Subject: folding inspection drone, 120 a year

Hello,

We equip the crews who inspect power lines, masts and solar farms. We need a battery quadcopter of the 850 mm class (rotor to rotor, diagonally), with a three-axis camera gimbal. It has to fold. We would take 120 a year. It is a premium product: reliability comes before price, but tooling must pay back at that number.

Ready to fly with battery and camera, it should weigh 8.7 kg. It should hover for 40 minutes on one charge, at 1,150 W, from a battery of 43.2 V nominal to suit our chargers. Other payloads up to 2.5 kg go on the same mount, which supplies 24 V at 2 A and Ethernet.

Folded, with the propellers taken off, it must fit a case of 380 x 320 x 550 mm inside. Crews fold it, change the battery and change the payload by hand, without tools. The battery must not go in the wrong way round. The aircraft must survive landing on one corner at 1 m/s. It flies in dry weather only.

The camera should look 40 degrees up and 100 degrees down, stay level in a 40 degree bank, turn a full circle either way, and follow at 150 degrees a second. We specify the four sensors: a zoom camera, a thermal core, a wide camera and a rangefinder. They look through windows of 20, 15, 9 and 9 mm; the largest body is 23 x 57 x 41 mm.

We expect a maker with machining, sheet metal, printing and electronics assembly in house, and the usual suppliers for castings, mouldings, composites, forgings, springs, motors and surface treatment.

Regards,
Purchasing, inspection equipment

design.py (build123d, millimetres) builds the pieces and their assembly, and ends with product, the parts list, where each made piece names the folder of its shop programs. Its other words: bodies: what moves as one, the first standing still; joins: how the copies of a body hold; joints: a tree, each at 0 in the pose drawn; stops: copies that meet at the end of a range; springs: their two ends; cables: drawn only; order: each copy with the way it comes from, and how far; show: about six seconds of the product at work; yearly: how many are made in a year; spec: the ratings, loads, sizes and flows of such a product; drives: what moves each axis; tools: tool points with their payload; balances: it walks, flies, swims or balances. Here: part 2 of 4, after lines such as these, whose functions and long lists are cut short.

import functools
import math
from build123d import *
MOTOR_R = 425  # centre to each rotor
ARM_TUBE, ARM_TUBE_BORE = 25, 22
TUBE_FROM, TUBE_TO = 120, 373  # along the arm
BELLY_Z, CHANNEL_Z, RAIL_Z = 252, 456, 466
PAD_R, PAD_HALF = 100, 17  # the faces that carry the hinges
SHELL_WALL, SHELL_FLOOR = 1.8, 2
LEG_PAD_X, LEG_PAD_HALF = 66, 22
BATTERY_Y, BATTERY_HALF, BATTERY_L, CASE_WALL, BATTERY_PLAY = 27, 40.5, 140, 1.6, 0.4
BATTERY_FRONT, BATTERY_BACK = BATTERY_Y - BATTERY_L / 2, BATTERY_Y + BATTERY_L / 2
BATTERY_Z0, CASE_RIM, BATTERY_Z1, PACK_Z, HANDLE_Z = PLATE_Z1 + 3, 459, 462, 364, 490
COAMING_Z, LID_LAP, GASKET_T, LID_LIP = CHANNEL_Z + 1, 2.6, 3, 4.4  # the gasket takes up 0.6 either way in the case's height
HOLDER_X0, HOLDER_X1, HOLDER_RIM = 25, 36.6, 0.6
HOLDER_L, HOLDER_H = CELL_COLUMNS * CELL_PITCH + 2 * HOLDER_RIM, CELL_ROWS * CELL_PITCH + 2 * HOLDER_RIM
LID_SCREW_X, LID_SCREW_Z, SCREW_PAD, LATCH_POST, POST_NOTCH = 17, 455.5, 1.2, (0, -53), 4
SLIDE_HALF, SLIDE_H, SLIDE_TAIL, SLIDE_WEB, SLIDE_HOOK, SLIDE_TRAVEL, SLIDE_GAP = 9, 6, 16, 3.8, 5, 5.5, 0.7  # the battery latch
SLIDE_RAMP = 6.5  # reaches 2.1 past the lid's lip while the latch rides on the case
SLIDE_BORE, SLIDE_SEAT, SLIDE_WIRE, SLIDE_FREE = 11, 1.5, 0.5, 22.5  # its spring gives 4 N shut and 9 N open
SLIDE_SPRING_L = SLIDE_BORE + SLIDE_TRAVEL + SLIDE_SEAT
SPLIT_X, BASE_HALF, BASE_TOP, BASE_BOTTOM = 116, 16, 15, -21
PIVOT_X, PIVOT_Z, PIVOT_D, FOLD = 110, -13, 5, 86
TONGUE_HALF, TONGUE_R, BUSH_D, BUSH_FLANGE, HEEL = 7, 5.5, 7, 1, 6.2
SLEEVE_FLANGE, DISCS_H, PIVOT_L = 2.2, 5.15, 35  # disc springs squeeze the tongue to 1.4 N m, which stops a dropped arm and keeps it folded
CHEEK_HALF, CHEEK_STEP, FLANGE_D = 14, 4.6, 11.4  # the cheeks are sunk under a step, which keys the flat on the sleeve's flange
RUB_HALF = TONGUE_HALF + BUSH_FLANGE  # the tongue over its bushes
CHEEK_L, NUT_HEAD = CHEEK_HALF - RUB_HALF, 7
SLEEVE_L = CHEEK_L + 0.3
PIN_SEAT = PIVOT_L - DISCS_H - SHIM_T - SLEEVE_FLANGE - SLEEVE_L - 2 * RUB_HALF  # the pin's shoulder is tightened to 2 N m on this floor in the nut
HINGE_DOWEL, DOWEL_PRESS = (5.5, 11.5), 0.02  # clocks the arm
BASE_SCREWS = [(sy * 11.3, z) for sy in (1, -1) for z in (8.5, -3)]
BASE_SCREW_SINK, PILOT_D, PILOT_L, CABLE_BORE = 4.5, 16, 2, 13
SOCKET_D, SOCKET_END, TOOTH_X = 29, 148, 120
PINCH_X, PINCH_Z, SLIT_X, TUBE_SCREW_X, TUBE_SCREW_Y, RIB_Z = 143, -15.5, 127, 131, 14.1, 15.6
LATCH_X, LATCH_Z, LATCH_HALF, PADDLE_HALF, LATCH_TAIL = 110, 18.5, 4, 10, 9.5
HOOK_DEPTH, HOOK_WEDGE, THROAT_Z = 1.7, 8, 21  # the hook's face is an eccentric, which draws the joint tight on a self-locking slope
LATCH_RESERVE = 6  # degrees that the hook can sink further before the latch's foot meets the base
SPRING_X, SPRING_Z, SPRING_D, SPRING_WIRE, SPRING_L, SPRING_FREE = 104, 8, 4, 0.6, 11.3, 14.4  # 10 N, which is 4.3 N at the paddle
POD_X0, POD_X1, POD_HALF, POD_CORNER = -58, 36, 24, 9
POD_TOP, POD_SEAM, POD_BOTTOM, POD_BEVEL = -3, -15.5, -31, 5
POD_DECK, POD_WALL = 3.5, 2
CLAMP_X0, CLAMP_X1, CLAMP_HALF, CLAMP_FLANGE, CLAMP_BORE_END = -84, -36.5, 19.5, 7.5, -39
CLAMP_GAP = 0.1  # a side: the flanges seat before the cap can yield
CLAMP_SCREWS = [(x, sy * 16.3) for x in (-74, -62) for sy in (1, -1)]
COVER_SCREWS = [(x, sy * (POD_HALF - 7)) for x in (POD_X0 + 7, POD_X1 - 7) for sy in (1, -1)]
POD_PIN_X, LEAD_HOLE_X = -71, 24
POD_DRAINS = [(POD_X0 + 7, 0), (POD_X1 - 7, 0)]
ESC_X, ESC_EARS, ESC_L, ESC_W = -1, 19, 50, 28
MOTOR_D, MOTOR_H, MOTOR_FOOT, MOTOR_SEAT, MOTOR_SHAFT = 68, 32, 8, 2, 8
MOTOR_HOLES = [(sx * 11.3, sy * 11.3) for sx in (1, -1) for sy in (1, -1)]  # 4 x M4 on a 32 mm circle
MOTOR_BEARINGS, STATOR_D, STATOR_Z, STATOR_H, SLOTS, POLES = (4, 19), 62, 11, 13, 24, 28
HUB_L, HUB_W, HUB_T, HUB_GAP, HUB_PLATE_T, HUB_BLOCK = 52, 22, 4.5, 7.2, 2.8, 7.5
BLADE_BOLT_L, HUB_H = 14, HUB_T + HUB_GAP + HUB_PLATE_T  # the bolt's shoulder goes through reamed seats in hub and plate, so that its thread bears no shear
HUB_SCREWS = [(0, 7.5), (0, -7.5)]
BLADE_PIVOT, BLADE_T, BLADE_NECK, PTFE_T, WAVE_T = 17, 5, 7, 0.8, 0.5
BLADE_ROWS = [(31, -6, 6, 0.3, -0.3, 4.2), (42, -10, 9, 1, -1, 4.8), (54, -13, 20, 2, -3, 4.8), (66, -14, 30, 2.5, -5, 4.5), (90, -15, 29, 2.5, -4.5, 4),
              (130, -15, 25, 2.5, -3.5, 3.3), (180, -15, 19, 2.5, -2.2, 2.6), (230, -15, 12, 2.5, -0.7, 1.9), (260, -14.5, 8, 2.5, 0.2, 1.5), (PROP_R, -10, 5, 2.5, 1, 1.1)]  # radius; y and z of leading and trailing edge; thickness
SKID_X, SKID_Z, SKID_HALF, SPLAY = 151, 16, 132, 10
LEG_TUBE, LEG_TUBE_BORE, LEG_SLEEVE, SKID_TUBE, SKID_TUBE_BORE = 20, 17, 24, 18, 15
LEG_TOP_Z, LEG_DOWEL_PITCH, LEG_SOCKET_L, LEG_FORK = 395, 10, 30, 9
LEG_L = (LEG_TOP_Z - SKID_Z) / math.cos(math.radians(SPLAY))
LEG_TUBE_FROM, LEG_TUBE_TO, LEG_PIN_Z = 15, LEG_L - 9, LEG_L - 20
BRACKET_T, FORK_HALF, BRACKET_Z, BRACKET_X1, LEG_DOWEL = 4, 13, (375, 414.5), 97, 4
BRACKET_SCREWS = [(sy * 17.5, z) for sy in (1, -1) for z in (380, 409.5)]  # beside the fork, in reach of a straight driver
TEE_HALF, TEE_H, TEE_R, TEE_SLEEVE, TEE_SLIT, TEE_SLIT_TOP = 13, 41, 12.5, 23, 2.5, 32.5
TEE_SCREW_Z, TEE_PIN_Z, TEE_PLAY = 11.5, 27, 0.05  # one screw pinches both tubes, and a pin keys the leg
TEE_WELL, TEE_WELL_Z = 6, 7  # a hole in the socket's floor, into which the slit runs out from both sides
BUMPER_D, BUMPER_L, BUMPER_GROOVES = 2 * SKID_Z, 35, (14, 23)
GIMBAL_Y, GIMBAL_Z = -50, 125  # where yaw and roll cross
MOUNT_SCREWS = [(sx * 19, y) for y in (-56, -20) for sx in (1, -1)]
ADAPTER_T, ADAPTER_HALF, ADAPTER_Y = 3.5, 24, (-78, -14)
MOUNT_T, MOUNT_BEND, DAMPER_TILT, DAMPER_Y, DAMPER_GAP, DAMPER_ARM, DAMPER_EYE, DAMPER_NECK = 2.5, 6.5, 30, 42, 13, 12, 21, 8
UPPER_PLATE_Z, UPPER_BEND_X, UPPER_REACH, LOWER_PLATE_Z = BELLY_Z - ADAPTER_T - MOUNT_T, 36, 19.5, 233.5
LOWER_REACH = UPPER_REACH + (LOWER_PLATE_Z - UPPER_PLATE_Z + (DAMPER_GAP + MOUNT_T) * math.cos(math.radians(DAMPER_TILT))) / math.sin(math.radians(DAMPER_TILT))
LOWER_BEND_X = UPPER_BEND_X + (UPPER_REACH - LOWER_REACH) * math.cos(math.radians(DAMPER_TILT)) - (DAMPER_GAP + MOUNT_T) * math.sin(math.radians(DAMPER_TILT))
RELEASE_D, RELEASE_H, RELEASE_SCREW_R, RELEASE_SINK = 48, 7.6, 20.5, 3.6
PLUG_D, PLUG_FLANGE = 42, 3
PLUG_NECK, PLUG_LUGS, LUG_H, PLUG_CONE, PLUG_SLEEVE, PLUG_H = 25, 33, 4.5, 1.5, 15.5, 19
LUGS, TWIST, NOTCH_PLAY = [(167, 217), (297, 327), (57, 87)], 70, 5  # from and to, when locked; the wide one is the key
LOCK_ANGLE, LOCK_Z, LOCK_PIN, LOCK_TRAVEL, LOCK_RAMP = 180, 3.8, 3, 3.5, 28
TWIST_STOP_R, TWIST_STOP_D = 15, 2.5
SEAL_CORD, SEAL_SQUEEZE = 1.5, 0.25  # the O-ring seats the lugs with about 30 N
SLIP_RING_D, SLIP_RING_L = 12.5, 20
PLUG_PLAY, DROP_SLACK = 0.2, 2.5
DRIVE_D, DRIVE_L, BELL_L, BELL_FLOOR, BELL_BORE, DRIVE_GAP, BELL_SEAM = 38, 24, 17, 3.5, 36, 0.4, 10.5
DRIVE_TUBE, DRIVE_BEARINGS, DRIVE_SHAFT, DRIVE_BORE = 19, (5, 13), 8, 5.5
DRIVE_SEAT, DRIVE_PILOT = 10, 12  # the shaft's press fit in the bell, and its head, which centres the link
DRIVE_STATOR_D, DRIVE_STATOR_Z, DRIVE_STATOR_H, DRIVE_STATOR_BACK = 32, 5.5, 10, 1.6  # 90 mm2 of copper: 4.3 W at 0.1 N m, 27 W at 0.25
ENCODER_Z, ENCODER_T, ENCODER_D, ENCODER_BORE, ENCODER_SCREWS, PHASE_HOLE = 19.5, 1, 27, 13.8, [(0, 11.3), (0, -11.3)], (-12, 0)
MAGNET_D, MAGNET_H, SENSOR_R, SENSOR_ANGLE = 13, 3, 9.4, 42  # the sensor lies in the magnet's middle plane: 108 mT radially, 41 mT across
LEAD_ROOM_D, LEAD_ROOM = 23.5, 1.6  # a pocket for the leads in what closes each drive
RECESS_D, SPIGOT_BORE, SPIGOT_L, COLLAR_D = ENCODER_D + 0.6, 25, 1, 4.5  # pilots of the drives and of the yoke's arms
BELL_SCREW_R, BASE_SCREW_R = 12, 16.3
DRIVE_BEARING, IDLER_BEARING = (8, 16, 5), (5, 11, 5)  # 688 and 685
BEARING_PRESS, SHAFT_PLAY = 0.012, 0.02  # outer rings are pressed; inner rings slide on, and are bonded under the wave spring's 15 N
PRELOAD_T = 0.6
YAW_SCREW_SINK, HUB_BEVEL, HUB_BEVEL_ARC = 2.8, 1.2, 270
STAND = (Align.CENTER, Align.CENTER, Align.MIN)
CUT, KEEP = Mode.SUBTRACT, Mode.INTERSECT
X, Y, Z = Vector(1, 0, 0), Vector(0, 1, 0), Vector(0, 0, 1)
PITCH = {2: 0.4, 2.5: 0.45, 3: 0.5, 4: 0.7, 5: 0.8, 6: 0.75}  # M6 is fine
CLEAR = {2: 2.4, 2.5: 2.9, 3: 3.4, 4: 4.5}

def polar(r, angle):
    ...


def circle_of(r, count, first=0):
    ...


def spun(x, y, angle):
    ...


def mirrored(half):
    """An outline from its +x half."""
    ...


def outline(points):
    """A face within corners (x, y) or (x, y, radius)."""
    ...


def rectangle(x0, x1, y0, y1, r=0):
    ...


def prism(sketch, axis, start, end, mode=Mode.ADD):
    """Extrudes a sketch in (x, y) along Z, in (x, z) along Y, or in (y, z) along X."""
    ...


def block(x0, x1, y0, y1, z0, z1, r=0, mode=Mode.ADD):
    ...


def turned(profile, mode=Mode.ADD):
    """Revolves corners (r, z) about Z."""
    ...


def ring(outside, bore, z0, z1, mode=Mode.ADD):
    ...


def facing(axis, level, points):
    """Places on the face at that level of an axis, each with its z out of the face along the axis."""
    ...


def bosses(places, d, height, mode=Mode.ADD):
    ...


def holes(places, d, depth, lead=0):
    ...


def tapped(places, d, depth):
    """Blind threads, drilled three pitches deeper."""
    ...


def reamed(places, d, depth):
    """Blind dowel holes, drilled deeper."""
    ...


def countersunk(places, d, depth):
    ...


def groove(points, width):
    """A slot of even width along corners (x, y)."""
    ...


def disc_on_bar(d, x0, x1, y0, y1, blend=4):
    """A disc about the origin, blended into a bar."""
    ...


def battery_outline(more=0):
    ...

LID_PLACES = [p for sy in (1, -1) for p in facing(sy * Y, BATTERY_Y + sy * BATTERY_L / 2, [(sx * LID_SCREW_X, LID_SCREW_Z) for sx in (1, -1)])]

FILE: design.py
def make_battery_lid():
    """A cap that laps over the case and the cover's opening, sunk under the handle to leave 29 mm for the fingers."""
    front, back, lip = BATTERY_FRONT + CASE_WALL + SCREW_PAD + 0.15, BATTERY_BACK - CASE_WALL - SCREW_PAD - 0.15, BATTERY_FRONT - LID_LIP
    well = lambda more: outline(mirrored([(14 + more / 2, CHANNEL_Z - more, 2), (21 + more / 2 + more, BATTERY_Z1)]))
    with BuildPart() as lid:
        prism(battery_outline(LID_LAP), Z, CASE_RIM, BATTERY_Z1)
        block(-HOLDER_X1, HOLDER_X1, front, back, CHANNEL_Z, CASE_RIM, 2)
        for sx in (1, -1):
            for x0, x1 in ((7, 21), (31, 35)):
                block(sx * x0, sx * x1, front + 8, back - 8, CHANNEL_Z, BATTERY_Z1 - 2, 1.5, CUT)
        for y0, y1 in ((front, front + 7.5), (back - 7.5, back)):
            block(-LID_SCREW_X - 4.5, LID_SCREW_X + 4.5, y0, y1, LID_SCREW_Z - 2.8, CHANNEL_Z)
        prism(well(2), Y, 0, 78)
        prism(well(0), Y, 2, 76, CUT)
        prism(outline([(-22, BATTERY_Z1), (6, HANDLE_Z, 10), (72, HANDLE_Z, 10), (90, BATTERY_Z1), (82, BATTERY_Z1), (68, HANDLE_Z - 5, 6), (9, HANDLE_Z - 5, 6), (-13, BATTERY_Z1)]), X, -8, 8)
        prism(outline([(BATTERY_FRONT, BATTERY_Z1), (lip + 0.8, BATTERY_Z1), (lip, BATTERY_Z1 - 0.8), (lip, CHANNEL_Z + 1.2), (lip + 0.4, CHANNEL_Z + 0.8), (lip + 1.2, CHANNEL_Z + 0.8),
                       (lip + 1.2, CASE_RIM), (BATTERY_FRONT, CASE_RIM)]), X, -SLIDE_HALF - 2, SLIDE_HALF + 2)  # pushes the latch back ahead of the gasket, and is caught by it
        holes(LID_PLACES, 2.4, 10.5)
    return lid.part


def make_lid_gasket():
    with BuildPart() as gasket:
        prism(battery_outline(LID_LAP), Z, 0, GASKET_T)
        prism(battery_outline(), Z, 0, GASKET_T, CUT)
    return gasket.part


def make_pack_foam():
    with BuildPart() as foam:
        block(-4, 4, -60, 60, 0, CHANNEL_Z - PACK_Z - HOLDER_H / 2 + 0.7)
    return foam.part


def make_battery_latch():
    """A sprung slide, about its bolt. The pack pushes it back by its ramp, and it snaps over the lid."""
    lip, under = BATTERY_FRONT - LID_LIP - LATCH_POST[1], BATTERY_Z1 - CHANNEL_Z + SLIDE_GAP
    tip, top = lip + SLIDE_HOOK, under + 0.8 + SLIDE_RAMP
    with BuildPart() as latch:
        prism(outline([(-SLIDE_TAIL, 0), (lip - 0.4, 0), (lip - 0.4, under, 2.1), (tip, under), (tip, under + 0.8), (tip - SLIDE_RAMP, top), (1.5, top, 1), (0, SLIDE_H, 2.1), (-SLIDE_TAIL, SLIDE_H)]), X, -SLIDE_HALF, SLIDE_HALF)
        prism(groove([(0, 0), (0, 2 * tip)], 7.6), Z, SLIDE_WEB, top, CUT)
        prism(groove([(0, 0.1), (0, 2 * tip)], 4.2), Z, 0, top, CUT)
        holes(facing(-Y, -SLIDE_TAIL, [(0, SLIDE_H / 2)]), SPRING_D + 0.3, SLIDE_BORE)
    return latch.part


def make_slide_spring():
    with BuildPart() as spring:
        ring(SPRING_D, SPRING_D - 2 * SLIDE_WIRE, 0, SLIDE_SPRING_L)
    return spring.part


# Arms

def folded_back(x, z):
    """Where a point of the folded socket, given from the pivot, lies when the arm is open."""
    dx, dz = spun(x, z, FOLD)
    return PIVOT_X + dx, PIVOT_Z + dz


def make_hinge_base():
    cheek, ear, gap = SPLIT_X - PIVOT_X - 0.3, LATCH_Z + 3.5, RUB_HALF + 0.2
    with BuildPart() as base:
        prism(outline([(PAD_R, BASE_BOTTOM), (PAD_R + 4.5, BASE_BOTTOM, 2), (PIVOT_X - 1.5, PIVOT_Z - cheek, 3.2), (PIVOT_X + cheek, PIVOT_Z - cheek, cheek), (PIVOT_X + cheek, PIVOT_Z + 1.5, 3.2),
                       (SPLIT_X, PIVOT_Z + 4), (SPLIT_X, BASE_TOP), (PAD_R, BASE_TOP)]), Y, -BASE_HALF, BASE_HALF)
        prism(outline([(PAD_R, BASE_TOP), (LATCH_X + 3.5, BASE_TOP), (LATCH_X + 3.5, ear, 3.5), (PAD_R + 4, ear, 3), (PAD_R, ear - 3)]), Y, -PADDLE_HALF, PADDLE_HALF)
        block(PAD_R, SPLIT_X, -LATCH_HALF - 0.1, LATCH_HALF + 0.1, BASE_TOP, ear, mode=CUT)
        prism(rectangle(-gap, gap, BASE_BOTTOM - 5, PIVOT_Z + 8.6, 3.2), X, PIVOT_X - HEEL, SPLIT_X, CUT)
        bosses(facing(-X, PAD_R, [(0, 0)]), PILOT_D - 0.05, PILOT_L)
        holes(facing(X, SPLIT_X, [(0, 0)]), CABLE_BORE, 20)
        holes(facing(X, SPLIT_X, BASE_SCREWS), CLEAR[4], 20)
        holes(facing(X, SPLIT_X, BASE_SCREWS), 7.5, BASE_SCREW_SINK)
        for sy in (1, -1):
            block(PAD_R, SPLIT_X, sy * CHEEK_HALF, sy * BASE_HALF, BASE_BOTTOM, PIVOT_Z + CHEEK_STEP, mode=CUT)
            holes(facing(sy * Y, sy * CHEEK_HALF, [(PIVOT_X, PIVOT_Z)]), BUSH_D, CHEEK_HALF, lead=0.3)
        reamed(facing(-X, PAD_R, [HINGE_DOWEL]), 3.02, 4.5)
        holes(facing(Y, PADDLE_HALF, [(LATCH_X, LATCH_Z)]), 3, 2 * PADDLE_HALF)
        holes(facing(Z, BASE_TOP, [(SPRING_X, 0)]), SPRING_D + 0.3, BASE_TOP - SPRING_Z)
    return base.part


def make_pivot_sleeve():
    """Slides in one cheek of the fork, and passes the disc springs' force to the tongue. Its flat takes the friction into the fork, past the pin."""
    r, bore, rim, top = (BUSH_D - 0.03) / 2, (PIVOT_D + 0.02) / 2, FLANGE_D / 2, SLEEVE_L + SLEEVE_FLANGE
    with BuildPart() as sleeve:
        turned([(bore, 0), (r - 0.2, 0), (r, 0.2), (r, SLEEVE_L), (rim, SLEEVE_L), (rim, top), (bore, top)])
        block(CHEEK_STEP - 0.05, rim, -rim, rim, SLEEVE_L, top, mode=CUT)
    return sleeve.part


def make_pivot_nut():
    """Pressed into the other cheek. The hinge pin is seated in it, and the tongue rubs on its end."""
    r, bore, top = (BUSH_D + 0.03) / 2, (PIVOT_D + 0.02) / 2, CHEEK_L + NUT_HEAD
    with BuildPart() as nut:
        turned([(0, 0), (r - 0.2, 0), (r, 0.4), (r, CHEEK_L), (4.5, CHEEK_L), (4.5, top - 0.4), (4.1, top), (0, top)])
        holes(facing(-Z, 0, [(0, 0)]), 2 * bore, PIN_SEAT, lead=0.1)
        holes(facing(Z, top, [(0, 0)]), 4, top)
    return nut.part


TUBE_SCREWS = [p for sy in (1, -1) for p in facing(sy * Y, sy * TUBE_SCREW_Y, [(TUBE_SCREW_X, 0)])]  # their tips key the tube, and leave 16 mm between them for the leads


def make_arm_socket():
    r, lug = SOCKET_D / 2, PINCH_Z - 4
    with BuildPart() as socket:
        prism(disc_on_bar(SOCKET_D, -TONGUE_HALF, TONGUE_HALF, lug - 2, 0, 3.2), X, SPLIT_X, SOCKET_END)
        prism(rectangle(-TONGUE_HALF, TONGUE_HALF, lug - 2, 0), X, PIVOT_X - TONGUE_R, SPLIT_X)
        prism(outline(mirrored([(12, 8), (5, RIB_Z, 3)])), X, SPLIT_X, SOCKET_END)  # flat rib on top
        prism(outline(mirrored([(15, -r - 0.2, 5), (15, 10, 5), (6, LATCH_Z, 2)])), X, SPLIT_X, TOOTH_X)  # its top is the tooth that the latch hooks
        prism(outline([(PIVOT_X - TONGUE_R, PIVOT_Z + TONGUE_R, TONGUE_R), (PIVOT_X - TONGUE_R, PIVOT_Z - TONGUE_R, TONGUE_R - 0.01), (PIVOT_X + 0.8, PIVOT_Z - TONGUE_R), folded_back(-HEEL, -2.5), folded_back(-HEEL, -7.5),
                       (TOOTH_X + 4, -r - 0.4, 3.2), (PINCH_X - 6, -r - 0.4, 3.2), (PINCH_X - 3, lug, 3), (SOCKET_END, lug, 3), (SOCKET_END, LATCH_Z), (SPLIT_X, LATCH_Z), (SPLIT_X, PIVOT_Z + TONGUE_R)]), Y, -15, 15, KEEP)
        mouth = facing(X, SOCKET_END, [(0, 0)])
        holes(mouth, ARM_TUBE + 0.05, SOCKET_END - TUBE_FROM, lead=0.4)
        holes(mouth, CABLE_BORE, SOCKET_END - SPLIT_X)
        prism(rectangle(SLIT_X, SOCKET_END + 2, -0.75, 0.75, 0.74), Z, lug - 2, -ARM_TUBE / 2 + 1, CUT)  # slit
        holes([p for sy in (1, -1) for p in facing(sy * Y, sy * TONGUE_HALF, [(PIVOT_X, PIVOT_Z)])], BUSH_D, TONGUE_HALF, lead=0.3)
        holes(TUBE_SCREWS, 3, 3)
        bosses(TUBE_SCREWS, 6, 1, CUT)
        pinch = facing(Y, r, [(PINCH_X, PINCH_Z)])
        holes(pinch, 3, SOCKET_D)
        holes(pinch, CLEAR[3], r)
        holes(pinch, 5.8, r - TONGUE_HALF)
    return socket.part


def make_arm_latch():
    tail, tip, toe, paddle = LATCH_X - LATCH_TAIL, LATCH_Z - HOOK_DEPTH, LATCH_X + 4.6, [(126, THROAT_Z), (127.5, 22.5, 1), (117, 33, 1), (109.5, 25.5, 1)]
    foot = [(x, BASE_TOP + (x - LATCH_X) * math.tan(math.radians(LATCH_RESERVE))) for x in (LATCH_X + 2, toe)]
    reach = TOOTH_X - 0.02 - LATCH_X  # takes up the play of its pin
    throw = reach * math.tan(math.radians(HOOK_WEDGE))
    with BuildSketch() as throat:
        with Locations((LATCH_X, LATCH_Z - throw)):
            Circle(math.hypot(reach, throw))
        add(rectangle(toe, SOCKET_END, BASE_TOP, THROAT_Z), mode=KEEP)
        fillet(throat.vertices().group_by(Axis.Y)[-1], 1.6)
    with BuildPart() as latch:
        prism(outline([(tail, LATCH_Z), (LATCH_X - 3.4, LATCH_Z, 1.6), (LATCH_X - 1.5, BASE_TOP + 0.6, 2), *foot, (toe, tip), (TOOTH_X + 1.3, tip), *paddle[:3],
                       (105.5, LATCH_Z + 3, 3), (tail, LATCH_Z + 3, 1)]), Y, -LATCH_HALF, LATCH_HALF)
        prism(throat.sketch, Y, -LATCH_HALF, LATCH_HALF, CUT)
        prism(outline([(114, THROAT_Z, 1), *paddle]), Y, -PADDLE_HALF, PADDLE_HALF)
        holes(facing(Y, LATCH_HALF, [(LATCH_X, LATCH_Z)]), 3.05, 2 * LATCH_HALF)
        holes(facing(-Z, LATCH_Z - 1, [(SPRING_X, 0)]), SPRING_D + 0.3, SPRING_Z + SPRING_L - LATCH_Z + 1)
    return latch.part


def make_latch_spring():
    with BuildPart() as spring:
        ring(SPRING_D, SPRING_D - 2 * SPRING_WIRE, 0, SPRING_L)
    return spring.part


LATCH_PIN_GROOVE = 2 * PADDLE_HALF + 0.2


def make_headed_pin(d, grip, groove_d):
    """Ground to g6, with a groove for a DIN 6799 clip."""
    r, root, head, end = (d - 0.01) / 2, groove_d / 2, 0.8 * d, grip + 0.65 + 0.3 * d
    with BuildPart() as pin:
        turned([(0, 0.3 * d), (head - 0.3, 0.3 * d), (head, 0.3 * d - 0.3), (head, 0), (r, 0), (r, -grip), (root, -grip), (root, -grip - 0.65), (r, -grip - 0.65), (r, 0.3 - end), (r - 0.3, -end), (0, -end)])
    return pin.part


def make_tube(d, bore, length, crossings=()):
    """Carbon tube, bought cut and cross-drilled: each crossing is a place on its wall, a diameter and a depth."""
    with BuildPart() as tube:
        ring(d, bore, 0, length)
        for place, size, depth in crossings:
            holes(place, size, depth)
    return tube.part


def make_arm_tube():
    return make_tube(ARM_TUBE, ARM_TUBE_BORE, TUBE_TO - TUBE_FROM, [(facing(X, ARM_TUBE / 2, [(0, TUBE_SCREW_X - TUBE_FROM)]), 3.1, ARM_TUBE),
                                                                    (facing(-Y, -ARM_TUBE / 2, [(0, MOTOR_R + POD_PIN_X - TUBE_FROM)]), 3.1, 3)])


def pod_outline(inset=0, corner=POD_CORNER, r=1.5):
    x0, x1, y = POD_X0 + inset, POD_X1 - inset, POD_HALF - inset
    return [(x1, corner - y, r), (x1, y - corner, r), (x1 - corner, y, r), (x0 + corner, y, r), (x0, y - corner, r), (x0, corner - y, r), (x0 + corner, -y, r), (x1 - corner, -y, r)]


def clamp_outline(way, shoulder, crown):
    """Half of the tube clamp, seen along the arm."""
    return outline(mirrored([(CLAMP_HALF, way * CLAMP_GAP), (CLAMP_HALF, way * shoulder, 2), (7.5, way * crown, 12)]))


def make_motor_pod():
    room = pod_outline(POD_WALL, 13.5, 3.2)
    ear = lambda s: [(ESC_X + s * 10, s * (POD_HALF - POD_WALL), 3.2), (ESC_X + s * 3, s * (ESC_EARS - 3), 2), (ESC_X - s * 3, s * (ESC_EARS - 3), 2), (ESC_X - s * 10, s * (POD_HALF - POD_WALL), 3.2)]
    with BuildPart() as pod:
        prism(outline(pod_outline()), Z, POD_SEAM, POD_TOP)
        block(POD_X0, POD_X0 + POD_CORNER, -CLAMP_HALF, CLAMP_HALF, -11, POD_TOP)
        prism(clamp_outline(-1, 5, -POD_SEAM), X, CLAMP_X0, POD_X0)
        block(POD_X0, CLAMP_X1, -CLAMP_HALF, CLAMP_HALF, POD_TOP, -CLAMP_GAP)
        prism(outline(room[:3] + ear(1) + room[3:7] + ear(-1) + room[7:]), Z, POD_SEAM, POD_TOP - POD_DECK, CUT)
        holes(facing(-X, CLAMP_X0, [(0, 0)]), ARM_TUBE, CLAMP_BORE_END - CLAMP_X0)
        holes(facing(Z, -CLAMP_GAP, CLAMP_SCREWS), 3, 12)
        holes(facing(Z, 0, [(POD_PIN_X, 0)]), 3, 16)
        for points, d in ((MOTOR_HOLES, CLEAR[4]), ([(0, 0)], 14), ([(LEAD_HOLE_X, 0)], 9)):
            holes(facing(Z, POD_TOP, points), d, POD_DECK)
        tapped(facing(-Z, POD_SEAM, COVER_SCREWS), 2.5, 7)
        tapped(facing(-Z, POD_SEAM, [(ESC_X, sy * ESC_EARS) for sy in (1, -1)]), 2, 5.5)
    return pod.part


def make_clamp_cap():
    with BuildPart() as cap:
        prism(clamp_outline(1, CLAMP_FLANGE + 1.5, SOCKET_D / 2), X, CLAMP_X0, CLAMP_X1)
        prism(outline([(CLAMP_X1 - 7, 15), (CLAMP_X1 + 1, 15), (CLAMP_X1 + 1, 7)]), Y, -CLAMP_HALF, CLAMP_HALF, CUT)
        for sy in (1, -1):
            block(CLAMP_SCREWS[0][0] - 3.5, CLAMP_SCREWS[-1][0] + 3.5, sy * 13.3, sy * (CLAMP_HALF + 4), CLAMP_FLANGE, SOCKET_D / 2, 3.1, CUT)  # slot for the screw heads
        mouth = facing(-X, CLAMP_X0, [(0, 0)])
        holes(mouth, ARM_TUBE, CLAMP_X1 - CLAMP_X0 - 7)
        holes(facing(Z, CLAMP_FLANGE, CLAMP_SCREWS), CLEAR[3], CLAMP_FLANGE)
    return cap.part


COVER_FLANGE, COVER_FLOOR, COVER_WALL = 5, 1.5, 1.5


def make_pod_cover():
    with BuildPart() as cover:
        prism(outline(pod_outline(r=POD_BEVEL + 0.5)), Z, POD_BOTTOM, POD_SEAM)
        chamfer(cover.faces().sort_by(Axis.Z)[0].edges(), POD_BEVEL)
        for x, y in COVER_SCREWS:  # corner notches for the screw heads
            prism(Pos(x, y) * Rot(0, 0, math.degrees(math.atan2(math.copysign(1, y), math.copysign(1, x)))) * rectangle(-2.8, 12, -2.8, 2.8, 2.79), Z, POD_BOTTOM, POD_SEAM - COVER_FLANGE, CUT)
        prism(outline(pod_outline(COVER_WALL, 16.5, 3.2)), Z, POD_BOTTOM + POD_BEVEL, POD_SEAM, CUT)
        prism(outline(pod_outline(3.5, 12.5, 3.2)), Z, POD_BOTTOM + 3.5, POD_SEAM, CUT)
        prism(outline(pod_outline(5.5, 8.6, 3.2)), Z, POD_BOTTOM + COVER_FLOOR, POD_SEAM, CUT)
        holes(facing(-Z, POD_BOTTOM, POD_DRAINS), 2, COVER_FLOOR)
        holes(facing(Z, POD_SEAM, COVER_SCREWS), CLEAR[2.5], COVER_FLANGE)
    return cover.part


ESC_Z0, ESC_Z1 = POD_BOTTOM + COVER_FLOOR + 0.8, POD_SEAM


def make_speed_controller():
    with BuildPart() as controller:
        block(-ESC_L / 2, ESC_L / 2, -ESC_W / 2, ESC_W / 2, ESC_Z0, ESC_Z1, 3)
        block(-3, 3, -ESC_EARS - 2.2, ESC_EARS + 2.2, POD_SEAM - 1.5, POD_SEAM, 2)
        holes(facing(Z, POD_SEAM, [(0, sy * ESC_EARS) for sy in (1, -1)]), CLEAR[2], 1.5)
    return controller.part


def make_thermal_pad():
    with BuildPart() as pad:
        block(-20, 20, -12, 12, 0, 1)
    return pad.part


def make_motor_base():
    r = MOTOR_D / 2
    with BuildPart() as base:
        turned([(7, 0), (r - 3, 0), (r, 2.5), (r, 4.6), (r - 0.4, 5), (r, 5.4), (r, MOTOR_FOOT), (r - 1.2, MOTOR_FOOT), (r - 1.2, 4), (20, 4), (20, 6), (12, 6), (12, 25), (9.5, 25), (9.5, MOTOR_BEARINGS[1]),
                (8.5, MOTOR_BEARINGS[1]), (8.5, MOTOR_BEARINGS[0] + 6), (9.5, MOTOR_BEARINGS[0] + 6), (9.5, 1), (7, 1)])
        holes(facing(-Z, 0, MOTOR_HOLES), 4, 6)
        holes(facing(-Z, 0, [(LEAD_HOLE_X, 0)]), 9, 6)
        with PolarLocations(r - 3.5, 12, 15):
            Box(3.5, 8, 4, align=STAND, mode=CUT)  # vents
    return base.part


def wound_stator(bore, d, z, height, slots, overhang, back):
    """A lamination stack with a coil on each tooth."""
    root, tip = bore / 2 + back, d / 2 - 1
    with BuildPart() as stator:
        ring(2 * root, bore, z, z + height)
        with Locations((0, 0, z + height / 2)):
            with PolarLocations((root + tip) / 2 - 0.2, slots):
                Box(tip - root + 0.4, 1.7 * math.pi * root / slots, height + 2 * overhang)
            with PolarLocations(d / 2 - 0.6, slots):
                Box(1, 0.8 * math.pi * d / slots, height)
        ring(d, bore, z - overhang, z + height + overhang, KEEP)  # the teeth's shoes are round at the air gap
    return stator.part

def make_motor_stator():
    return wound_stator(24, STATOR_D, STATOR_Z, STATOR_H, SLOTS, 2.5, 7.6)


def make_motor_bell():
    r, seat, shaft = MOTOR_D / 2, MOTOR_H + MOTOR_SEAT, MOTOR_SHAFT / 2
    with BuildPart() as bell:
        turned([(0, 1.5), (6, 1.5), (6, MOTOR_BEARINGS[0]), (shaft - 0.015, MOTOR_BEARINGS[0]), (shaft - 0.015, 25), (5.5, 25), (5.5, 27.5), (12, 27.5), (12, 29), (r - 1, 29), (r - 1, MOTOR_FOOT + 0.6), (r, MOTOR_FOOT + 0.6),
                (r, MOTOR_H - 4.6), (r - 0.4, MOTOR_H - 4.2), (r, MOTOR_H - 3.8), (r, MOTOR_H - 2.5), (r - 2.5, MOTOR_H), (12, MOTOR_H), (12, seat), (shaft - 0.02, seat), (shaft - 0.02, seat + 3), (0, seat + 3)])
        with Locations((0, 0, STATOR_Z + STATOR_H / 2)), PolarLocations(r - 1.7, POLES):
            Box(1.8, 5.5, STATOR_H)  # magnets
        for angle in range(0, 360, 60):
            prism(outline([(*polar(16, angle + 12), 1.5), (*polar(30, angle + 7), 2.5), (*polar(31, angle + 30), 15), (*polar(30, angle + 53), 2.5), (*polar(16, angle + 48), 1.5)]), Z, 28, seat, CUT)  # vents
        holes(facing(Z, seat, HUB_SCREWS), 3, 6.5)
    return bell.part


BLADE_PIVOTS, BLADE_BOLT_Z = [(BLADE_PIVOT, 0), (-BLADE_PIVOT, 0)], HUB_H - BLADE_BOLT_L
BLOCK_CORNER = (HUB_BLOCK - 1 - BLADE_PIVOT, HUB_W / 2 - 1)
BLADE_FOLD = math.degrees(math.atan2(BLOCK_CORNER[1], BLOCK_CORNER[0]) - math.asin((BLADE_NECK + 1) / math.hypot(*BLOCK_CORNER)))


def hub_outline():
    return outline(mirrored([(HUB_BLOCK + 2, -HUB_W / 2, 4), (HUB_L / 2, -7, 5), (HUB_L / 2, 7, 5), (HUB_BLOCK + 2, HUB_W / 2, 4)]))


def make_prop_hub():
    with BuildPart() as hub:
        prism(hub_outline(), Z, 0, HUB_T)
        block(-HUB_BLOCK, HUB_BLOCK, -HUB_W / 2, HUB_W / 2, HUB_T, HUB_T + HUB_GAP, 1)
        holes(facing(-Z, 0, [(0, 0)]), MOTOR_SHAFT, HUB_T + HUB_GAP, lead=0.3)
        holes(facing(-Z, 0, HUB_SCREWS), CLEAR[3], HUB_T + HUB_GAP)
        holes(facing(-Z, 0, BLADE_PIVOTS), 7.5, BLADE_BOLT_Z)
        holes(facing(-Z, BLADE_BOLT_Z, BLADE_PIVOTS), 4, HUB_T, lead=0.2)
    return hub.part


def make_hub_plate():
    with BuildPart() as plate:
        prism(hub_outline(), Z, 0, HUB_PLATE_T)
        chamfer(plate.faces().sort_by(Axis.Z)[-1].edges(), 0.8)
        holes(facing(-Z, 0, HUB_SCREWS), CLEAR[3], HUB_PLATE_T)
        holes(facing(-Z, 0, BLADE_PIVOTS), 4, HUB_PLATE_T)
    return plate.part


def aerofoil(r, lead_y, trail_y, lead_z, trail_z, thick):
    lead, chord = Vector(r - BLADE_PIVOT, lead_y, lead_z), Vector(0, trail_y - lead_y, trail_z - lead_z)
    up = X.cross(chord).normalized()
    spot = lambda t, side: lead + chord * t + up * thick * (1.2 * t * (1 - t) * (r > BLADE_ROWS[0][0]) + side * (1.2 * math.sqrt(t) * (1 - t) + 0.08 * t))
    steps = (0.04, 0.15, 0.35, 0.65, 1)
    points = [spot(t, -1) for t in reversed(steps)] + [lead] + [spot(t, 1) for t in steps]
    return Wire([Edge.make_spline(points, parameters=[0, 3.5, 6.5, 8.5, 9.8, 10.6, 11.4, 12.7, 14.7, 17.7, 21.2]), Edge.make_line(points[-1], points[0])])


@functools.cache
def make_clockwise_blade():
    """About its pivot, along +x."""
    with BuildPart() as blade:
        add(Solid.make_loft([aerofoil(*row) for row in BLADE_ROWS[:4]]))
        add(Solid.make_loft([aerofoil(*row) for row in BLADE_ROWS[3:]]))
        prism(outline([(-BLADE_NECK, -BLADE_NECK, BLADE_NECK - 0.01), (20, -BLADE_NECK, 2), (20, BLADE_NECK, 2), (-BLADE_NECK, BLADE_NECK, BLADE_NECK - 0.01)]), Z, -BLADE_T / 2, BLADE_T / 2)
        holes(facing(Z, BLADE_T / 2, [(0, 0)]), 4.1, BLADE_T)
    return blade.part


def make_anticlockwise_blade():
    with BuildPart() as blade:
        add(make_clockwise_blade())
        mirror(about=Plane.XZ, mode=Mode.REPLACE)
    return blade.part


# Landing gear

LEG_DOWELS = [(sx * LEG_DOWEL_PITCH / 2, LEG_L) for sx in (1, -1)]  # pressed through fork and socket, so that the leg has no play
FORK_HOLES = [(SKID_X + spun(x, z, SPLAY)[0], SKID_Z + spun(x, z, SPLAY)[1]) for x, z in LEG_DOWELS]


def make_leg_bracket():
    back, (z0, z1), half = LEG_PAD_X + BRACKET_T, BRACKET_Z, LEG_PAD_HALF
    with BuildPart() as bracket:
        prism(outline(mirrored([(half, z0, 3), (half, z0 + 9.5, 3), (FORK_HALF + 0.5, z0 + 10.5, 4.2), (FORK_HALF + 0.5, z1 - 10.5, 4.2), (half, z1 - 9.5, 3), (half, z1, 3)])), X, LEG_PAD_X, back)
        for sy in (1, -1):
            prism(outline([(back, LEG_TOP_Z - 9), (back + 8, LEG_TOP_Z - 9), (BRACKET_X1, LEG_TOP_Z - 5, 2), (BRACKET_X1, LEG_TOP_Z + 7, 2), (back + 8, LEG_TOP_Z + 9), (back, LEG_TOP_Z + 9)]), Y, sy * LEG_FORK, sy * FORK_HALF)
        holes(facing(X, back, BRACKET_SCREWS), CLEAR[4], BRACKET_T)
        holes(facing(Y, FORK_HALF, FORK_HOLES), LEG_DOWEL - DOWEL_PRESS, 2 * FORK_HALF)
    return bracket.part


LEG_FLAT_Z, LEG_SOCKET_TOP = -12, 5


def make_leg_socket():
    """z = 0 at its dowels."""
    r, mouth = LEG_SLEEVE / 2, -LEG_SOCKET_L
    with BuildPart() as socket:
        turned([(0, LEG_SOCKET_TOP), (r - 1, LEG_SOCKET_TOP), (r, LEG_SOCKET_TOP - 1), (r, mouth + 0.5), (r - 0.5, mouth), (0, mouth)])
        holes(facing(-Z, mouth, [(0, 0)]), LEG_TUBE + 0.1, LEG_TUBE_TO - LEG_L - mouth, lead=0.4)
        for sy in (1, -1):
            block(-r, r, sy * (LEG_FORK - 0.03), sy * r, LEG_FLAT_Z, LEG_SOCKET_TOP, mode=CUT)
        holes(facing(Y, r, [(x, 0) for x, _ in LEG_DOWELS]), LEG_DOWEL - DOWEL_PRESS, LEG_SLEEVE)
        holes(facing(Y, r, [(0, LEG_PIN_Z - LEG_L)]), 3, LEG_SLEEVE)
    return socket.part


def make_leg_tube():
    return make_tube(LEG_TUBE, LEG_TUBE_BORE, LEG_TUBE_TO - LEG_TUBE_FROM, [(facing(Y, LEG_TUBE / 2, [(0, LEG_PIN_Z - LEG_TUBE_FROM)]), 3.1, LEG_TUBE),
                                                                            (facing(X, LEG_TUBE / 2, [(0, TEE_PIN_Z - LEG_TUBE_FROM)]), 3.1, LEG_TUBE)])


def make_skid_tube():
    return make_tube(SKID_TUBE, SKID_TUBE_BORE, 2 * SKID_HALF - 2)


TEE_SCREW = facing(X, TEE_R - 0.5, [(0, TEE_SCREW_Z)])


def make_tee_blank():
    """As turned: the leg's socket on a ball, whose faces at both ends are the sleeve's rings."""
    sleeve = TEE_SLEEVE / 2
    ball = math.hypot(sleeve, TEE_HALF)
    neck = math.sqrt(ball ** 2 - TEE_R ** 2)
    with BuildPart() as blank:
        Sphere(ball, arc_size1=0, align=STAND)
        turned([(0, -sleeve), (ball, -sleeve), (ball, 0), (0, 0)])
        turned([(0, neck), (TEE_R, neck), (TEE_R, TEE_H - 0.6), (TEE_R - 0.6, TEE_H), (0, TEE_H)])
        holes(facing(Z, TEE_H, [(0, 0)]), LEG_TUBE + TEE_PLAY, TEE_H - LEG_TUBE_FROM, lead=0.4)
        holes(facing(Z, LEG_TUBE_FROM, [(0, 0)]), TEE_WELL, LEG_TUBE_FROM - TEE_WELL_Z)
    return blank.part


def make_tee_fitting():
    sleeve = TEE_SLEEVE / 2
    with BuildPart() as tee:
        add(make_tee_blank())
        prism(outline(mirrored([(sleeve, -sleeve, sleeve - 0.01), (sleeve, 1), (TEE_R + 0.5, 13), (TEE_R + 0.5, TEE_H)])), Y, -TEE_HALF, TEE_HALF, KEEP)
        for sy in (1, -1):
            holes(facing(sy * Y, sy * TEE_HALF, [(0, 0)]), SKID_TUBE + TEE_PLAY, TEE_HALF, lead=0.4)
        prism(groove([(0, 0), (0, TEE_SLIT_TOP - TEE_SLIT / 2)], TEE_SLIT), Y, -TEE_HALF, TEE_HALF, CUT)
        bosses(TEE_SCREW, 5.8, 2, CUT)
        holes(TEE_SCREW, 3, 2 * TEE_R)
        holes(TEE_SCREW, CLEAR[3], TEE_R - 0.5)
        holes(facing(X, TEE_R, [(0, TEE_PIN_Z)]), 3, 2 * TEE_R)
    return tee.part


def make_bumper():
    r, bore = BUMPER_D / 2, SKID_TUBE / 2 - 0.4
    grooves = [p for z in BUMPER_GROOVES for p in ((r, z - 1.6, 0.8), (r - 2, z, 0.6), (r, z + 1.6, 0.8))]
    with BuildPart() as bumper:
        turned([(bore, 0), (r, 0, 3), *grooves, (r, BUMPER_L, 3), (bore, BUMPER_L)])
    return bumper.part


# Payload mount

def make_payload_adapter():
    y0, y1 = ADAPTER_Y
    with BuildPart() as adapter:
        block(-ADAPTER_HALF, ADAPTER_HALF, y0, y1, -ADAPTER_T, 0, 3)
        bosses(facing(Z, 0, MOUNT_SCREWS), 8, SHELL_FLOOR)  # through the shell, to the belly plate
        for sx in (1, -1):
            block(sx * (ADAPTER_HALF - 3), sx * ADAPTER_HALF, y0, y0 + 3, -ADAPTER_T, SHELL_FLOOR, 1)
        block(-12, 12, y0 + 8, y1 - 6, -ADAPTER_T, 0, 4, CUT)
        holes(facing(-Z, -ADAPTER_T, MOUNT_SCREWS), CLEAR[3], ADAPTER_T + SHELL_FLOOR)
    return adapter.part


def damper_tab(reach):
    """A bent-down arm's flat part, from the end of its bend."""
    with BuildSketch() as tab:
        with Locations((reach, 0)):
            add(disc_on_bar(DAMPER_EYE, -reach, 0, -DAMPER_ARM / 2, DAMPER_ARM / 2, 3))
            Circle(DAMPER_NECK / 2, mode=CUT)
    return tab.sketch


def tab_place(bend_x, side, y):
    """The underside of a bent-down arm, at the end of its bend."""
    return Rot(0, 0, 90 - 90 * side) * Pos(bend_x, y, -MOUNT_BEND) * Rot(0, DAMPER_TILT, 0) * Pos(0, 0, MOUNT_BEND)


def damper_plate(middle, bend_x, reach):
    with BuildPart() as plate:
        prism(middle, Z, 0, MOUNT_T)
        for side in (1, -1):
            for y in (DAMPER_Y, -DAMPER_Y):
                root = Plane.YZ.offset(side * bend_x) * rectangle(y - DAMPER_ARM / 2, y + DAMPER_ARM / 2, 0, MOUNT_T)
                revolve(root, Axis((side * bend_x, 0, -MOUNT_BEND), side * Y), DAMPER_TILT)
                place = tab_place(bend_x, side, y)
                extrude(place * damper_tab(reach), MOUNT_T, dir=place.z_axis.direction)
    return plate.part


def upper_middle():
    outer, inner = DAMPER_Y + DAMPER_ARM / 2, DAMPER_Y - DAMPER_ARM / 2
    with BuildSketch() as middle:
        add(outline(mirrored([(UPPER_BEND_X, -outer), (UPPER_BEND_X, -inner), (ADAPTER_HALF + 3, -inner, 4), (ADAPTER_HALF + 3, inner, 4), (UPPER_BEND_X, inner), (UPPER_BEND_X, outer)])))
        add(rectangle(-14, 14, -inner, inner - 2, 5), mode=CUT)
        with Locations(*[(x, y - GIMBAL_Y) for x, y in MOUNT_SCREWS[2:]]):
            Circle(CLEAR[3] / 2, mode=CUT)
    return middle.sketch


CHAMBER_R = PLUG_LUGS / 2 + 0.5
KEY_HOLES, KEY_HOLE_D = [(x, y - GIMBAL_Y) for x, y in MOUNT_SCREWS[:2]], 2.5  # a hexagon key reaches the front mount screws through them


def sectors(r, spans):
    with BuildSketch() as fan:
        add([outline([(0, 0), polar(2 * r, start), polar(2 * r, end)]) for start, end in spans])
        Circle(r, mode=KEEP)
    return fan.sketch


def lower_middle():
    outer, inner, hub = DAMPER_Y + DAMPER_ARM / 2, DAMPER_Y - DAMPER_ARM / 2, RELEASE_D / 2
    quarter = [(hub, 12, 10), (15.5, 23, 3), (18.5, inner, 3), (LOWER_BEND_X, inner), (LOWER_BEND_X, outer), (10, outer, 6), (2, hub + 1.5, 1.5)]
    with BuildSketch() as middle:
        add(outline(mirrored([(x, -y, *r) for x, y, *r in reversed(quarter)] + quarter)))
        Circle(PLUG_NECK / 2 + 0.15, mode=CUT)
        for start, end in LUGS:
            add(sectors(CHAMBER_R, [(start - TWIST - NOTCH_PLAY, end - TWIST + NOTCH_PLAY)]), mode=CUT)
        with Locations(*KEY_HOLES):
            Circle(KEY_HOLE_D / 2, mode=CUT)
    return middle.sketch


def make_upper_damper_plate():
    with BuildPart() as plate:
        add(damper_plate(upper_middle(), UPPER_BEND_X, UPPER_REACH))
        countersunk(facing(-Z, 0, KEY_HOLES), 3, MOUNT_T)  # the front heads lie flush, so that the release socket has its 2.4 mm to rise
    return plate.part


RELEASE_SCREWS = circle_of(RELEASE_SCREW_R, 3, 30)


def make_lower_damper_plate():
    with BuildPart() as plate:
        add(damper_plate(lower_middle(), LOWER_BEND_X, LOWER_REACH))
        holes(facing(Z, MOUNT_T, RELEASE_SCREWS), 2, MOUNT_T)
    return plate.part


def make_damper():
    """Hangs from z = 0, the underside of the upper plate."""
    neck, g, t = DAMPER_NECK / 2, DAMPER_GAP, MOUNT_T
    with BuildPart() as damper:
        turned([(2, t + 1.5), (6.5, t + 1.5, 1), (6.5, t), (neck, t), (neck, 0), (7, 0), (7, -1.2), (10.5, -g / 2, 6), (7, 1.2 - g), (7, -g), (neck, -g), (neck, -g - t), (6.5, -g - t), (6.5, -g - t - 1.5, 1), (2, -g - t - 1.5)])
    return damper.part


DROP_PIN_TOP, DROP_CAP_Z = MOUNT_T + 1.5, -DAMPER_GAP - MOUNT_T - 1.5 - DROP_SLACK


def make_drop_pin():
    """Hangs slack in a damper, and catches the lower plate if the rubber pulls out. z as the damper's."""
    top, cap = DROP_PIN_TOP, DROP_CAP_Z
    with BuildPart() as pin:
        turned([(0, top + 1), (5, top + 1), (5, top), (2.1, top), (2.1, 0), (1.5, -0.6), (1.5, cap), (1.1, cap), (1.1, cap - 1.2), (1.5, cap - 1.2), (0.9, cap - 2.4), (0, cap - 2.4)])
    return pin.part


LUG_Z = PLUG_FLANGE + MOUNT_T  # on the plug, the top of the lower damper plate
SEAL_Z, TOWER_H = LUG_H + PLUG_CONE, PLUG_H - LUG_Z + 2.5  # in the socket
TWIST_STOP = polar(TWIST_STOP_R, LUGS[2][1] + 0.3 + math.degrees(math.asin(TWIST_STOP_D / 2 / TWIST_STOP_R)))  # a narrow lug meets it when locked, the wide one when free
YAW_BASE_TURN = 45  # puts the yaw drive's screws between the lugs
PLUG_SCREWS = circle_of(BASE_SCREW_R, 3, 90 + YAW_BASE_TURN)
LOCK_PLACE = Rot(0, 0, LOCK_ANGLE) * facing(X, RELEASE_D / 2, [(0, LOCK_Z)])[0]


def make_release_socket():
    r, bore, roof, seal = RELEASE_D / 2, PLUG_SLEEVE / 2 + 0.04, LUG_H + 0.9, SEAL_Z + SEAL_CORD - SEAL_SQUEEZE
    with BuildPart() as socket:
        turned([(bore, TOWER_H), (9.5, TOWER_H), (9.5, RELEASE_H + 2.4), (13.5, RELEASE_H), (r - 0.5, RELEASE_H), (r, RELEASE_H - 0.5), (r, 0), (CHAMBER_R, 0), (CHAMBER_R, roof),
                (PLUG_NECK / 2 + 0.5, roof), (PLUG_NECK / 2 + 0.5 + roof - seal, seal), (bore + 0.3, seal), (bore, seal + 0.3)])
        top = facing(Z, RELEASE_H, RELEASE_SCREWS)
        holes(top, CLEAR[2], RELEASE_H)
        holes(top, 4.3, RELEASE_SINK)
        holes(facing(Z, RELEASE_H, KEY_HOLES), KEY_HOLE_D, RELEASE_H)
        holes(facing(Z, RELEASE_H, [TWIST_STOP]), TWIST_STOP_D - DOWEL_PRESS, RELEASE_H - roof)
        holes([LOCK_PLACE], 6, r - CHAMBER_R + 2)
        holes([LOCK_PLACE], 6 - PITCH[6], r - CHAMBER_R + 5.5)  # the tap drill runs out in the roof
    return socket.part


def lug_outline():
    """The neck with its three lugs. The wide one has a ramp that lifts the lock pin, and a notch that the pin drops into."""
    neck, tip, end = PLUG_NECK / 2, PLUG_LUGS / 2, LUGS[0][1]
    with BuildSketch() as ramp:
        with BuildLine():
            slope = ThreePointArc(polar(tip, end - LOCK_RAMP), polar((tip + neck) / 2, end - LOCK_RAMP / 2), polar(neck, end))
            Polyline(slope @ 1, polar(PLUG_D / 2, end + 1), polar(PLUG_D / 2, end - LOCK_RAMP), slope @ 0)
        make_face()
    with BuildSketch() as lugs:
        Circle(neck)
        for span in LUGS:
            add(sectors(tip, [span]))
        add(ramp.sketch, mode=CUT)
        fillet([v for v in lugs.vertices() if abs(math.hypot(v.X, v.Y) - neck) < 1e-3 and v.X and math.dist((v.X, v.Y), polar(neck, end)) > 1 and math.dist((v.X, v.Y), (neck, 0)) > 1], 1.6)
        add(groove([polar(neck + 1.65, LOCK_ANGLE), polar(PLUG_D / 2, LOCK_ANGLE)], LOCK_PIN + 0.05), mode=CUT)
    return lugs.sketch


def make_release_plug():
    flange, neck, sleeve, bore, top = PLUG_FLANGE - PLUG_PLAY, PLUG_NECK / 2, PLUG_SLEEVE / 2, SLIP_RING_D / 2, LUG_Z + LUG_H
    pilot = (RECESS_D - 0.05) / 2
    with BuildPart() as gaps:
        ring(PLUG_D, PLUG_NECK - 2, LUG_Z, top)
        prism(lug_outline(), Z, LUG_Z, top, CUT)
    with BuildPart() as plug:
        turned([(bore, LEAD_ROOM), (LEAD_ROOM_D / 2, LEAD_ROOM), (LEAD_ROOM_D / 2, 0), (SPIGOT_BORE / 2, 0), (SPIGOT_BORE / 2, -SPIGOT_L), (pilot, -SPIGOT_L), (pilot, 0), (PLUG_D / 2 - 0.5, 0), (PLUG_D / 2, 0.5), (PLUG_D / 2, flange), (neck, flange), (neck, LUG_Z),
                (PLUG_LUGS / 2, LUG_Z), (PLUG_LUGS / 2, top - 0.5), (PLUG_LUGS / 2 - 0.5, top), (neck, top), (neck - PLUG_CONE, top + PLUG_CONE), (sleeve, top + PLUG_CONE), (sleeve, PLUG_H - 0.7), (sleeve - 0.5, PLUG_H), (bore, PLUG_H)])
        add(gaps.part, mode=CUT)
        countersunk(facing(Z, flange, PLUG_SCREWS), 2, flange)
    return plug.part


CONTACT_TOP = 8.5


def make_contact_block():
    """Each sprung pin runs on a ring of its own, so none wipes over another as the plug turns."""
    with BuildPart() as contacts:
        turned([(0, 0.5), (PLUG_SLEEVE / 2, 0.5), (PLUG_SLEEVE / 2, 2.5), (9, 2.5), (9, 3.3), (0, 3.3)])
        bosses(facing(Z, 0, [polar(1.35 * k, 120 * k) for k in range(5)]), 0.9, 0.5)
        block(-3, 3, -5, 5, 3.3, CONTACT_TOP, 0.8)  # socket, with the payload lead's plug in it
    return contacts.part


LOCK_THREAD, LOCK_HEX = RELEASE_D / 2 - CHAMBER_R, 4.5


def make_lock_body():
    """Index plunger, seated on z = 0."""
    with BuildPart() as body:
        bosses(facing(-Z, 0, [(0, 0)]), 6, LOCK_THREAD)
        prism(hexagon(8), Z, 0, LOCK_HEX)
        holes(facing(Z, LOCK_HEX, [(0, 0)]), LOCK_PIN + 0.03, LOCK_HEX + LOCK_THREAD)
    return body.part


def make_lock_pin():
    r, tip, knob = (LOCK_PIN - 0.03) / 2, -LOCK_THREAD - LOCK_TRAVEL, LOCK_HEX
    with BuildPart() as pin:
        turned([(0, tip), (r - 0.4, tip), (r, tip + 0.4), (r, knob), (4.5, knob), (4.2, knob + 5, 4), (7, knob + 9, 1), (7, knob + 11.5, 1.5), (0, knob + 13)])
    return pin.part


def make_release_seal():
    """O-ring, as stretched on the plug's sleeve."""
    with BuildPart() as seal:
        Torus((PLUG_SLEEVE + SEAL_CORD) / 2 - 0.05, SEAL_CORD / 2)
    return seal.part


SLIP_RING_Z = PLUG_H - SLIP_RING_L


def make_slip_ring_body():
    r = SLIP_RING_D / 2 - 0.02
    with BuildPart() as body:
        turned([(2.1, SLIP_RING_Z), (r, SLIP_RING_Z), (r, PLUG_H), (0, PLUG_H), (0, PLUG_H - 2), (2.1, PLUG_H - 2)])
    return body.part


def make_slip_ring_rotor():
    r, foot, top = DRIVE_BORE / 2 - 0.02, SLIP_RING_Z - 6, PLUG_H - 2.2
    with BuildPart() as rotor:
        turned([(0, foot), (r, foot), (r, SLIP_RING_Z - 0.3), (2.05, SLIP_RING_Z - 0.3), (2.05, top), (0, top)])
    return rotor.part


# Gimbal drive

BELL_SCREWS, DRIVE_SCREWS = circle_of(BELL_SCREW_R, 4, 45), circle_of(BASE_SCREW_R, 3)
PRELOAD_Z = DRIVE_BEARINGS[1] + DRIVE_BEARING[2]
CLIP_Z, SHAFT_END, PILOT_OUT = PRELOAD_Z + PRELOAD_T, ENCODER_Z + MAGNET_H, 1.5


def make_drive_base():
    r, web, seat = DRIVE_D / 2, BELL_L + DRIVE_GAP, (DRIVE_BEARING[1] - BEARING_PRESS) / 2
    with BuildPart() as base:
        turned([(7, 4), (DRIVE_TUBE / 2 - 0.3, 4), (DRIVE_TUBE / 2 - 0.02, 4.3), (DRIVE_TUBE / 2 - 0.02, DRIVE_STATOR_Z + DRIVE_STATOR_H), (10.2, DRIVE_STATOR_Z + DRIVE_STATOR_H), (10.2, web), (r - 0.2, web), (r, web + 0.2), (r, DRIVE_L),
                (RECESS_D / 2 + 0.3, DRIVE_L), (RECESS_D / 2, DRIVE_L - 0.3), (RECESS_D / 2, ENCODER_Z), (8.4, ENCODER_Z), (seat, ENCODER_Z - 0.4), (seat, DRIVE_BEARINGS[0]), (7, DRIVE_BEARINGS[0])])
        holes(facing(Z, DRIVE_L, DRIVE_SCREWS), 2, DRIVE_L - web)
        holes(facing(Z, ENCODER_Z, ENCODER_SCREWS), 2, ENCODER_Z - web)
        holes(facing(Z, ENCODER_Z, [PHASE_HOLE]), 2.5, ENCODER_Z - web)
    return base.part


def make_drive_bell():
    r = DRIVE_D / 2
    with BuildPart() as bell:
        turned([(DRIVE_SEAT / 2, 0), (r - 0.3, 0), (r, 0.3), (r, BELL_L - 0.2), (r - 0.2, BELL_L), (BELL_BORE / 2 + 0.3, BELL_L), (BELL_BORE / 2, BELL_L - 0.3), (BELL_BORE / 2, DRIVE_STATOR_Z - 0.5),
                (BELL_BORE / 2 - 1, DRIVE_STATOR_Z - 0.5), (BELL_BORE / 2 - 1, BELL_FLOOR), (DRIVE_SEAT / 2, BELL_FLOOR)])
        ring(DRIVE_D, DRIVE_D - 0.5, BELL_SEAM - 0.4, BELL_SEAM + 0.4, CUT)  # seam
        holes(facing(-Z, 0, BELL_SCREWS), 2, BELL_FLOOR)
    return bell.part


def make_drive_shaft():
    """Pressed in from the bell's face. The bell, and all that hangs from it, rests on its head."""
    head, press, seat, bore = (DRIVE_PILOT - 0.07) / 2, DRIVE_SEAT / 2 + 0.015, (DRIVE_SHAFT - SHAFT_PLAY) / 2, DRIVE_BORE / 2
    with BuildPart() as shaft:
        turned([(bore, -PILOT_OUT), (head - 0.3, -PILOT_OUT), (head, 0.3 - PILOT_OUT), (head, 0), (press, 0), (press, BELL_FLOOR), (press - 0.05, BELL_FLOOR + 0.2),
                (press - 0.05, DRIVE_BEARINGS[0] - 0.25), (press - 0.3, DRIVE_BEARINGS[0]), (seat, DRIVE_BEARINGS[0]),
                (seat, CLIP_Z - 0.1), (3.8, CLIP_Z - 0.1), (3.8, CLIP_Z + 0.8), (seat, CLIP_Z + 0.8), (seat, SHAFT_END - 0.3), (seat - 0.3, SHAFT_END), (bore, SHAFT_END)])
    return shaft.part


def make_ring(outside, bore, height):
    with BuildPart() as part:
        ring(outside, bore, 0, height)
    return part.part


def make_outer_race(bore, d, width):
    """With its balls and shields."""
    lip, balls = (d - 0.32 * (d - bore)) / 2, (bore + 0.32 * (d - bore)) / 2 + 0.05
    with BuildPart() as race:
        turned([(lip, 0), (d / 2, 0), (d / 2, width), (lip, width), (lip, width - 0.3), (balls, width - 0.3), (balls, 0.3), (lip, 0.3)])
    return race.part


def make_inner_race(bore, d, width):
    return make_ring(bore + 0.32 * (d - bore), bore, width)


def make_bearing_spacer():
    return make_ring(15.9, 13.6, DRIVE_BEARINGS[1] - DRIVE_BEARINGS[0] - 5)


def make_drive_stator():
    return wound_stator(DRIVE_TUBE, DRIVE_STATOR_D, DRIVE_STATOR_Z, DRIVE_STATOR_H, 12, 1.5, DRIVE_STATOR_BACK)


def make_drive_magnets():
    with BuildPart() as magnets:
        ring(BELL_BORE - 0.05, BELL_BORE - 1.6, 0, DRIVE_STATOR_H + 1)
        with PolarLocations(BELL_BORE / 2 - 1.2, 14):
            Box(1, 5.4, DRIVE_STATOR_H + 1, align=STAND)
    return magnets.part


def make_encoder_board():
    with BuildPart() as board:
        ring(ENCODER_D, ENCODER_BORE, 0, ENCODER_T)
        holes(facing(Z, ENCODER_T, ENCODER_SCREWS), 2.2, ENCODER_T)
        holes(facing(Z, ENCODER_T, [(PHASE_HOLE[0] - 0.5, PHASE_HOLE[1])]), 3.6, ENCODER_T)
    return board.part


# Gimbal links

YAW_SCREWS = [spun(*p, 90) for p in BELL_SCREWS]
ROLL_SCREWS = [spun(*p, -90) for p in DRIVE_SCREWS]
PITCH_SCREWS = [spun(*p, 180) for p in DRIVE_SCREWS]
HUB_BEVEL_ENDS = (-90 - HUB_BEVEL_ARC / 2, -90 + HUB_BEVEL_ARC / 2)
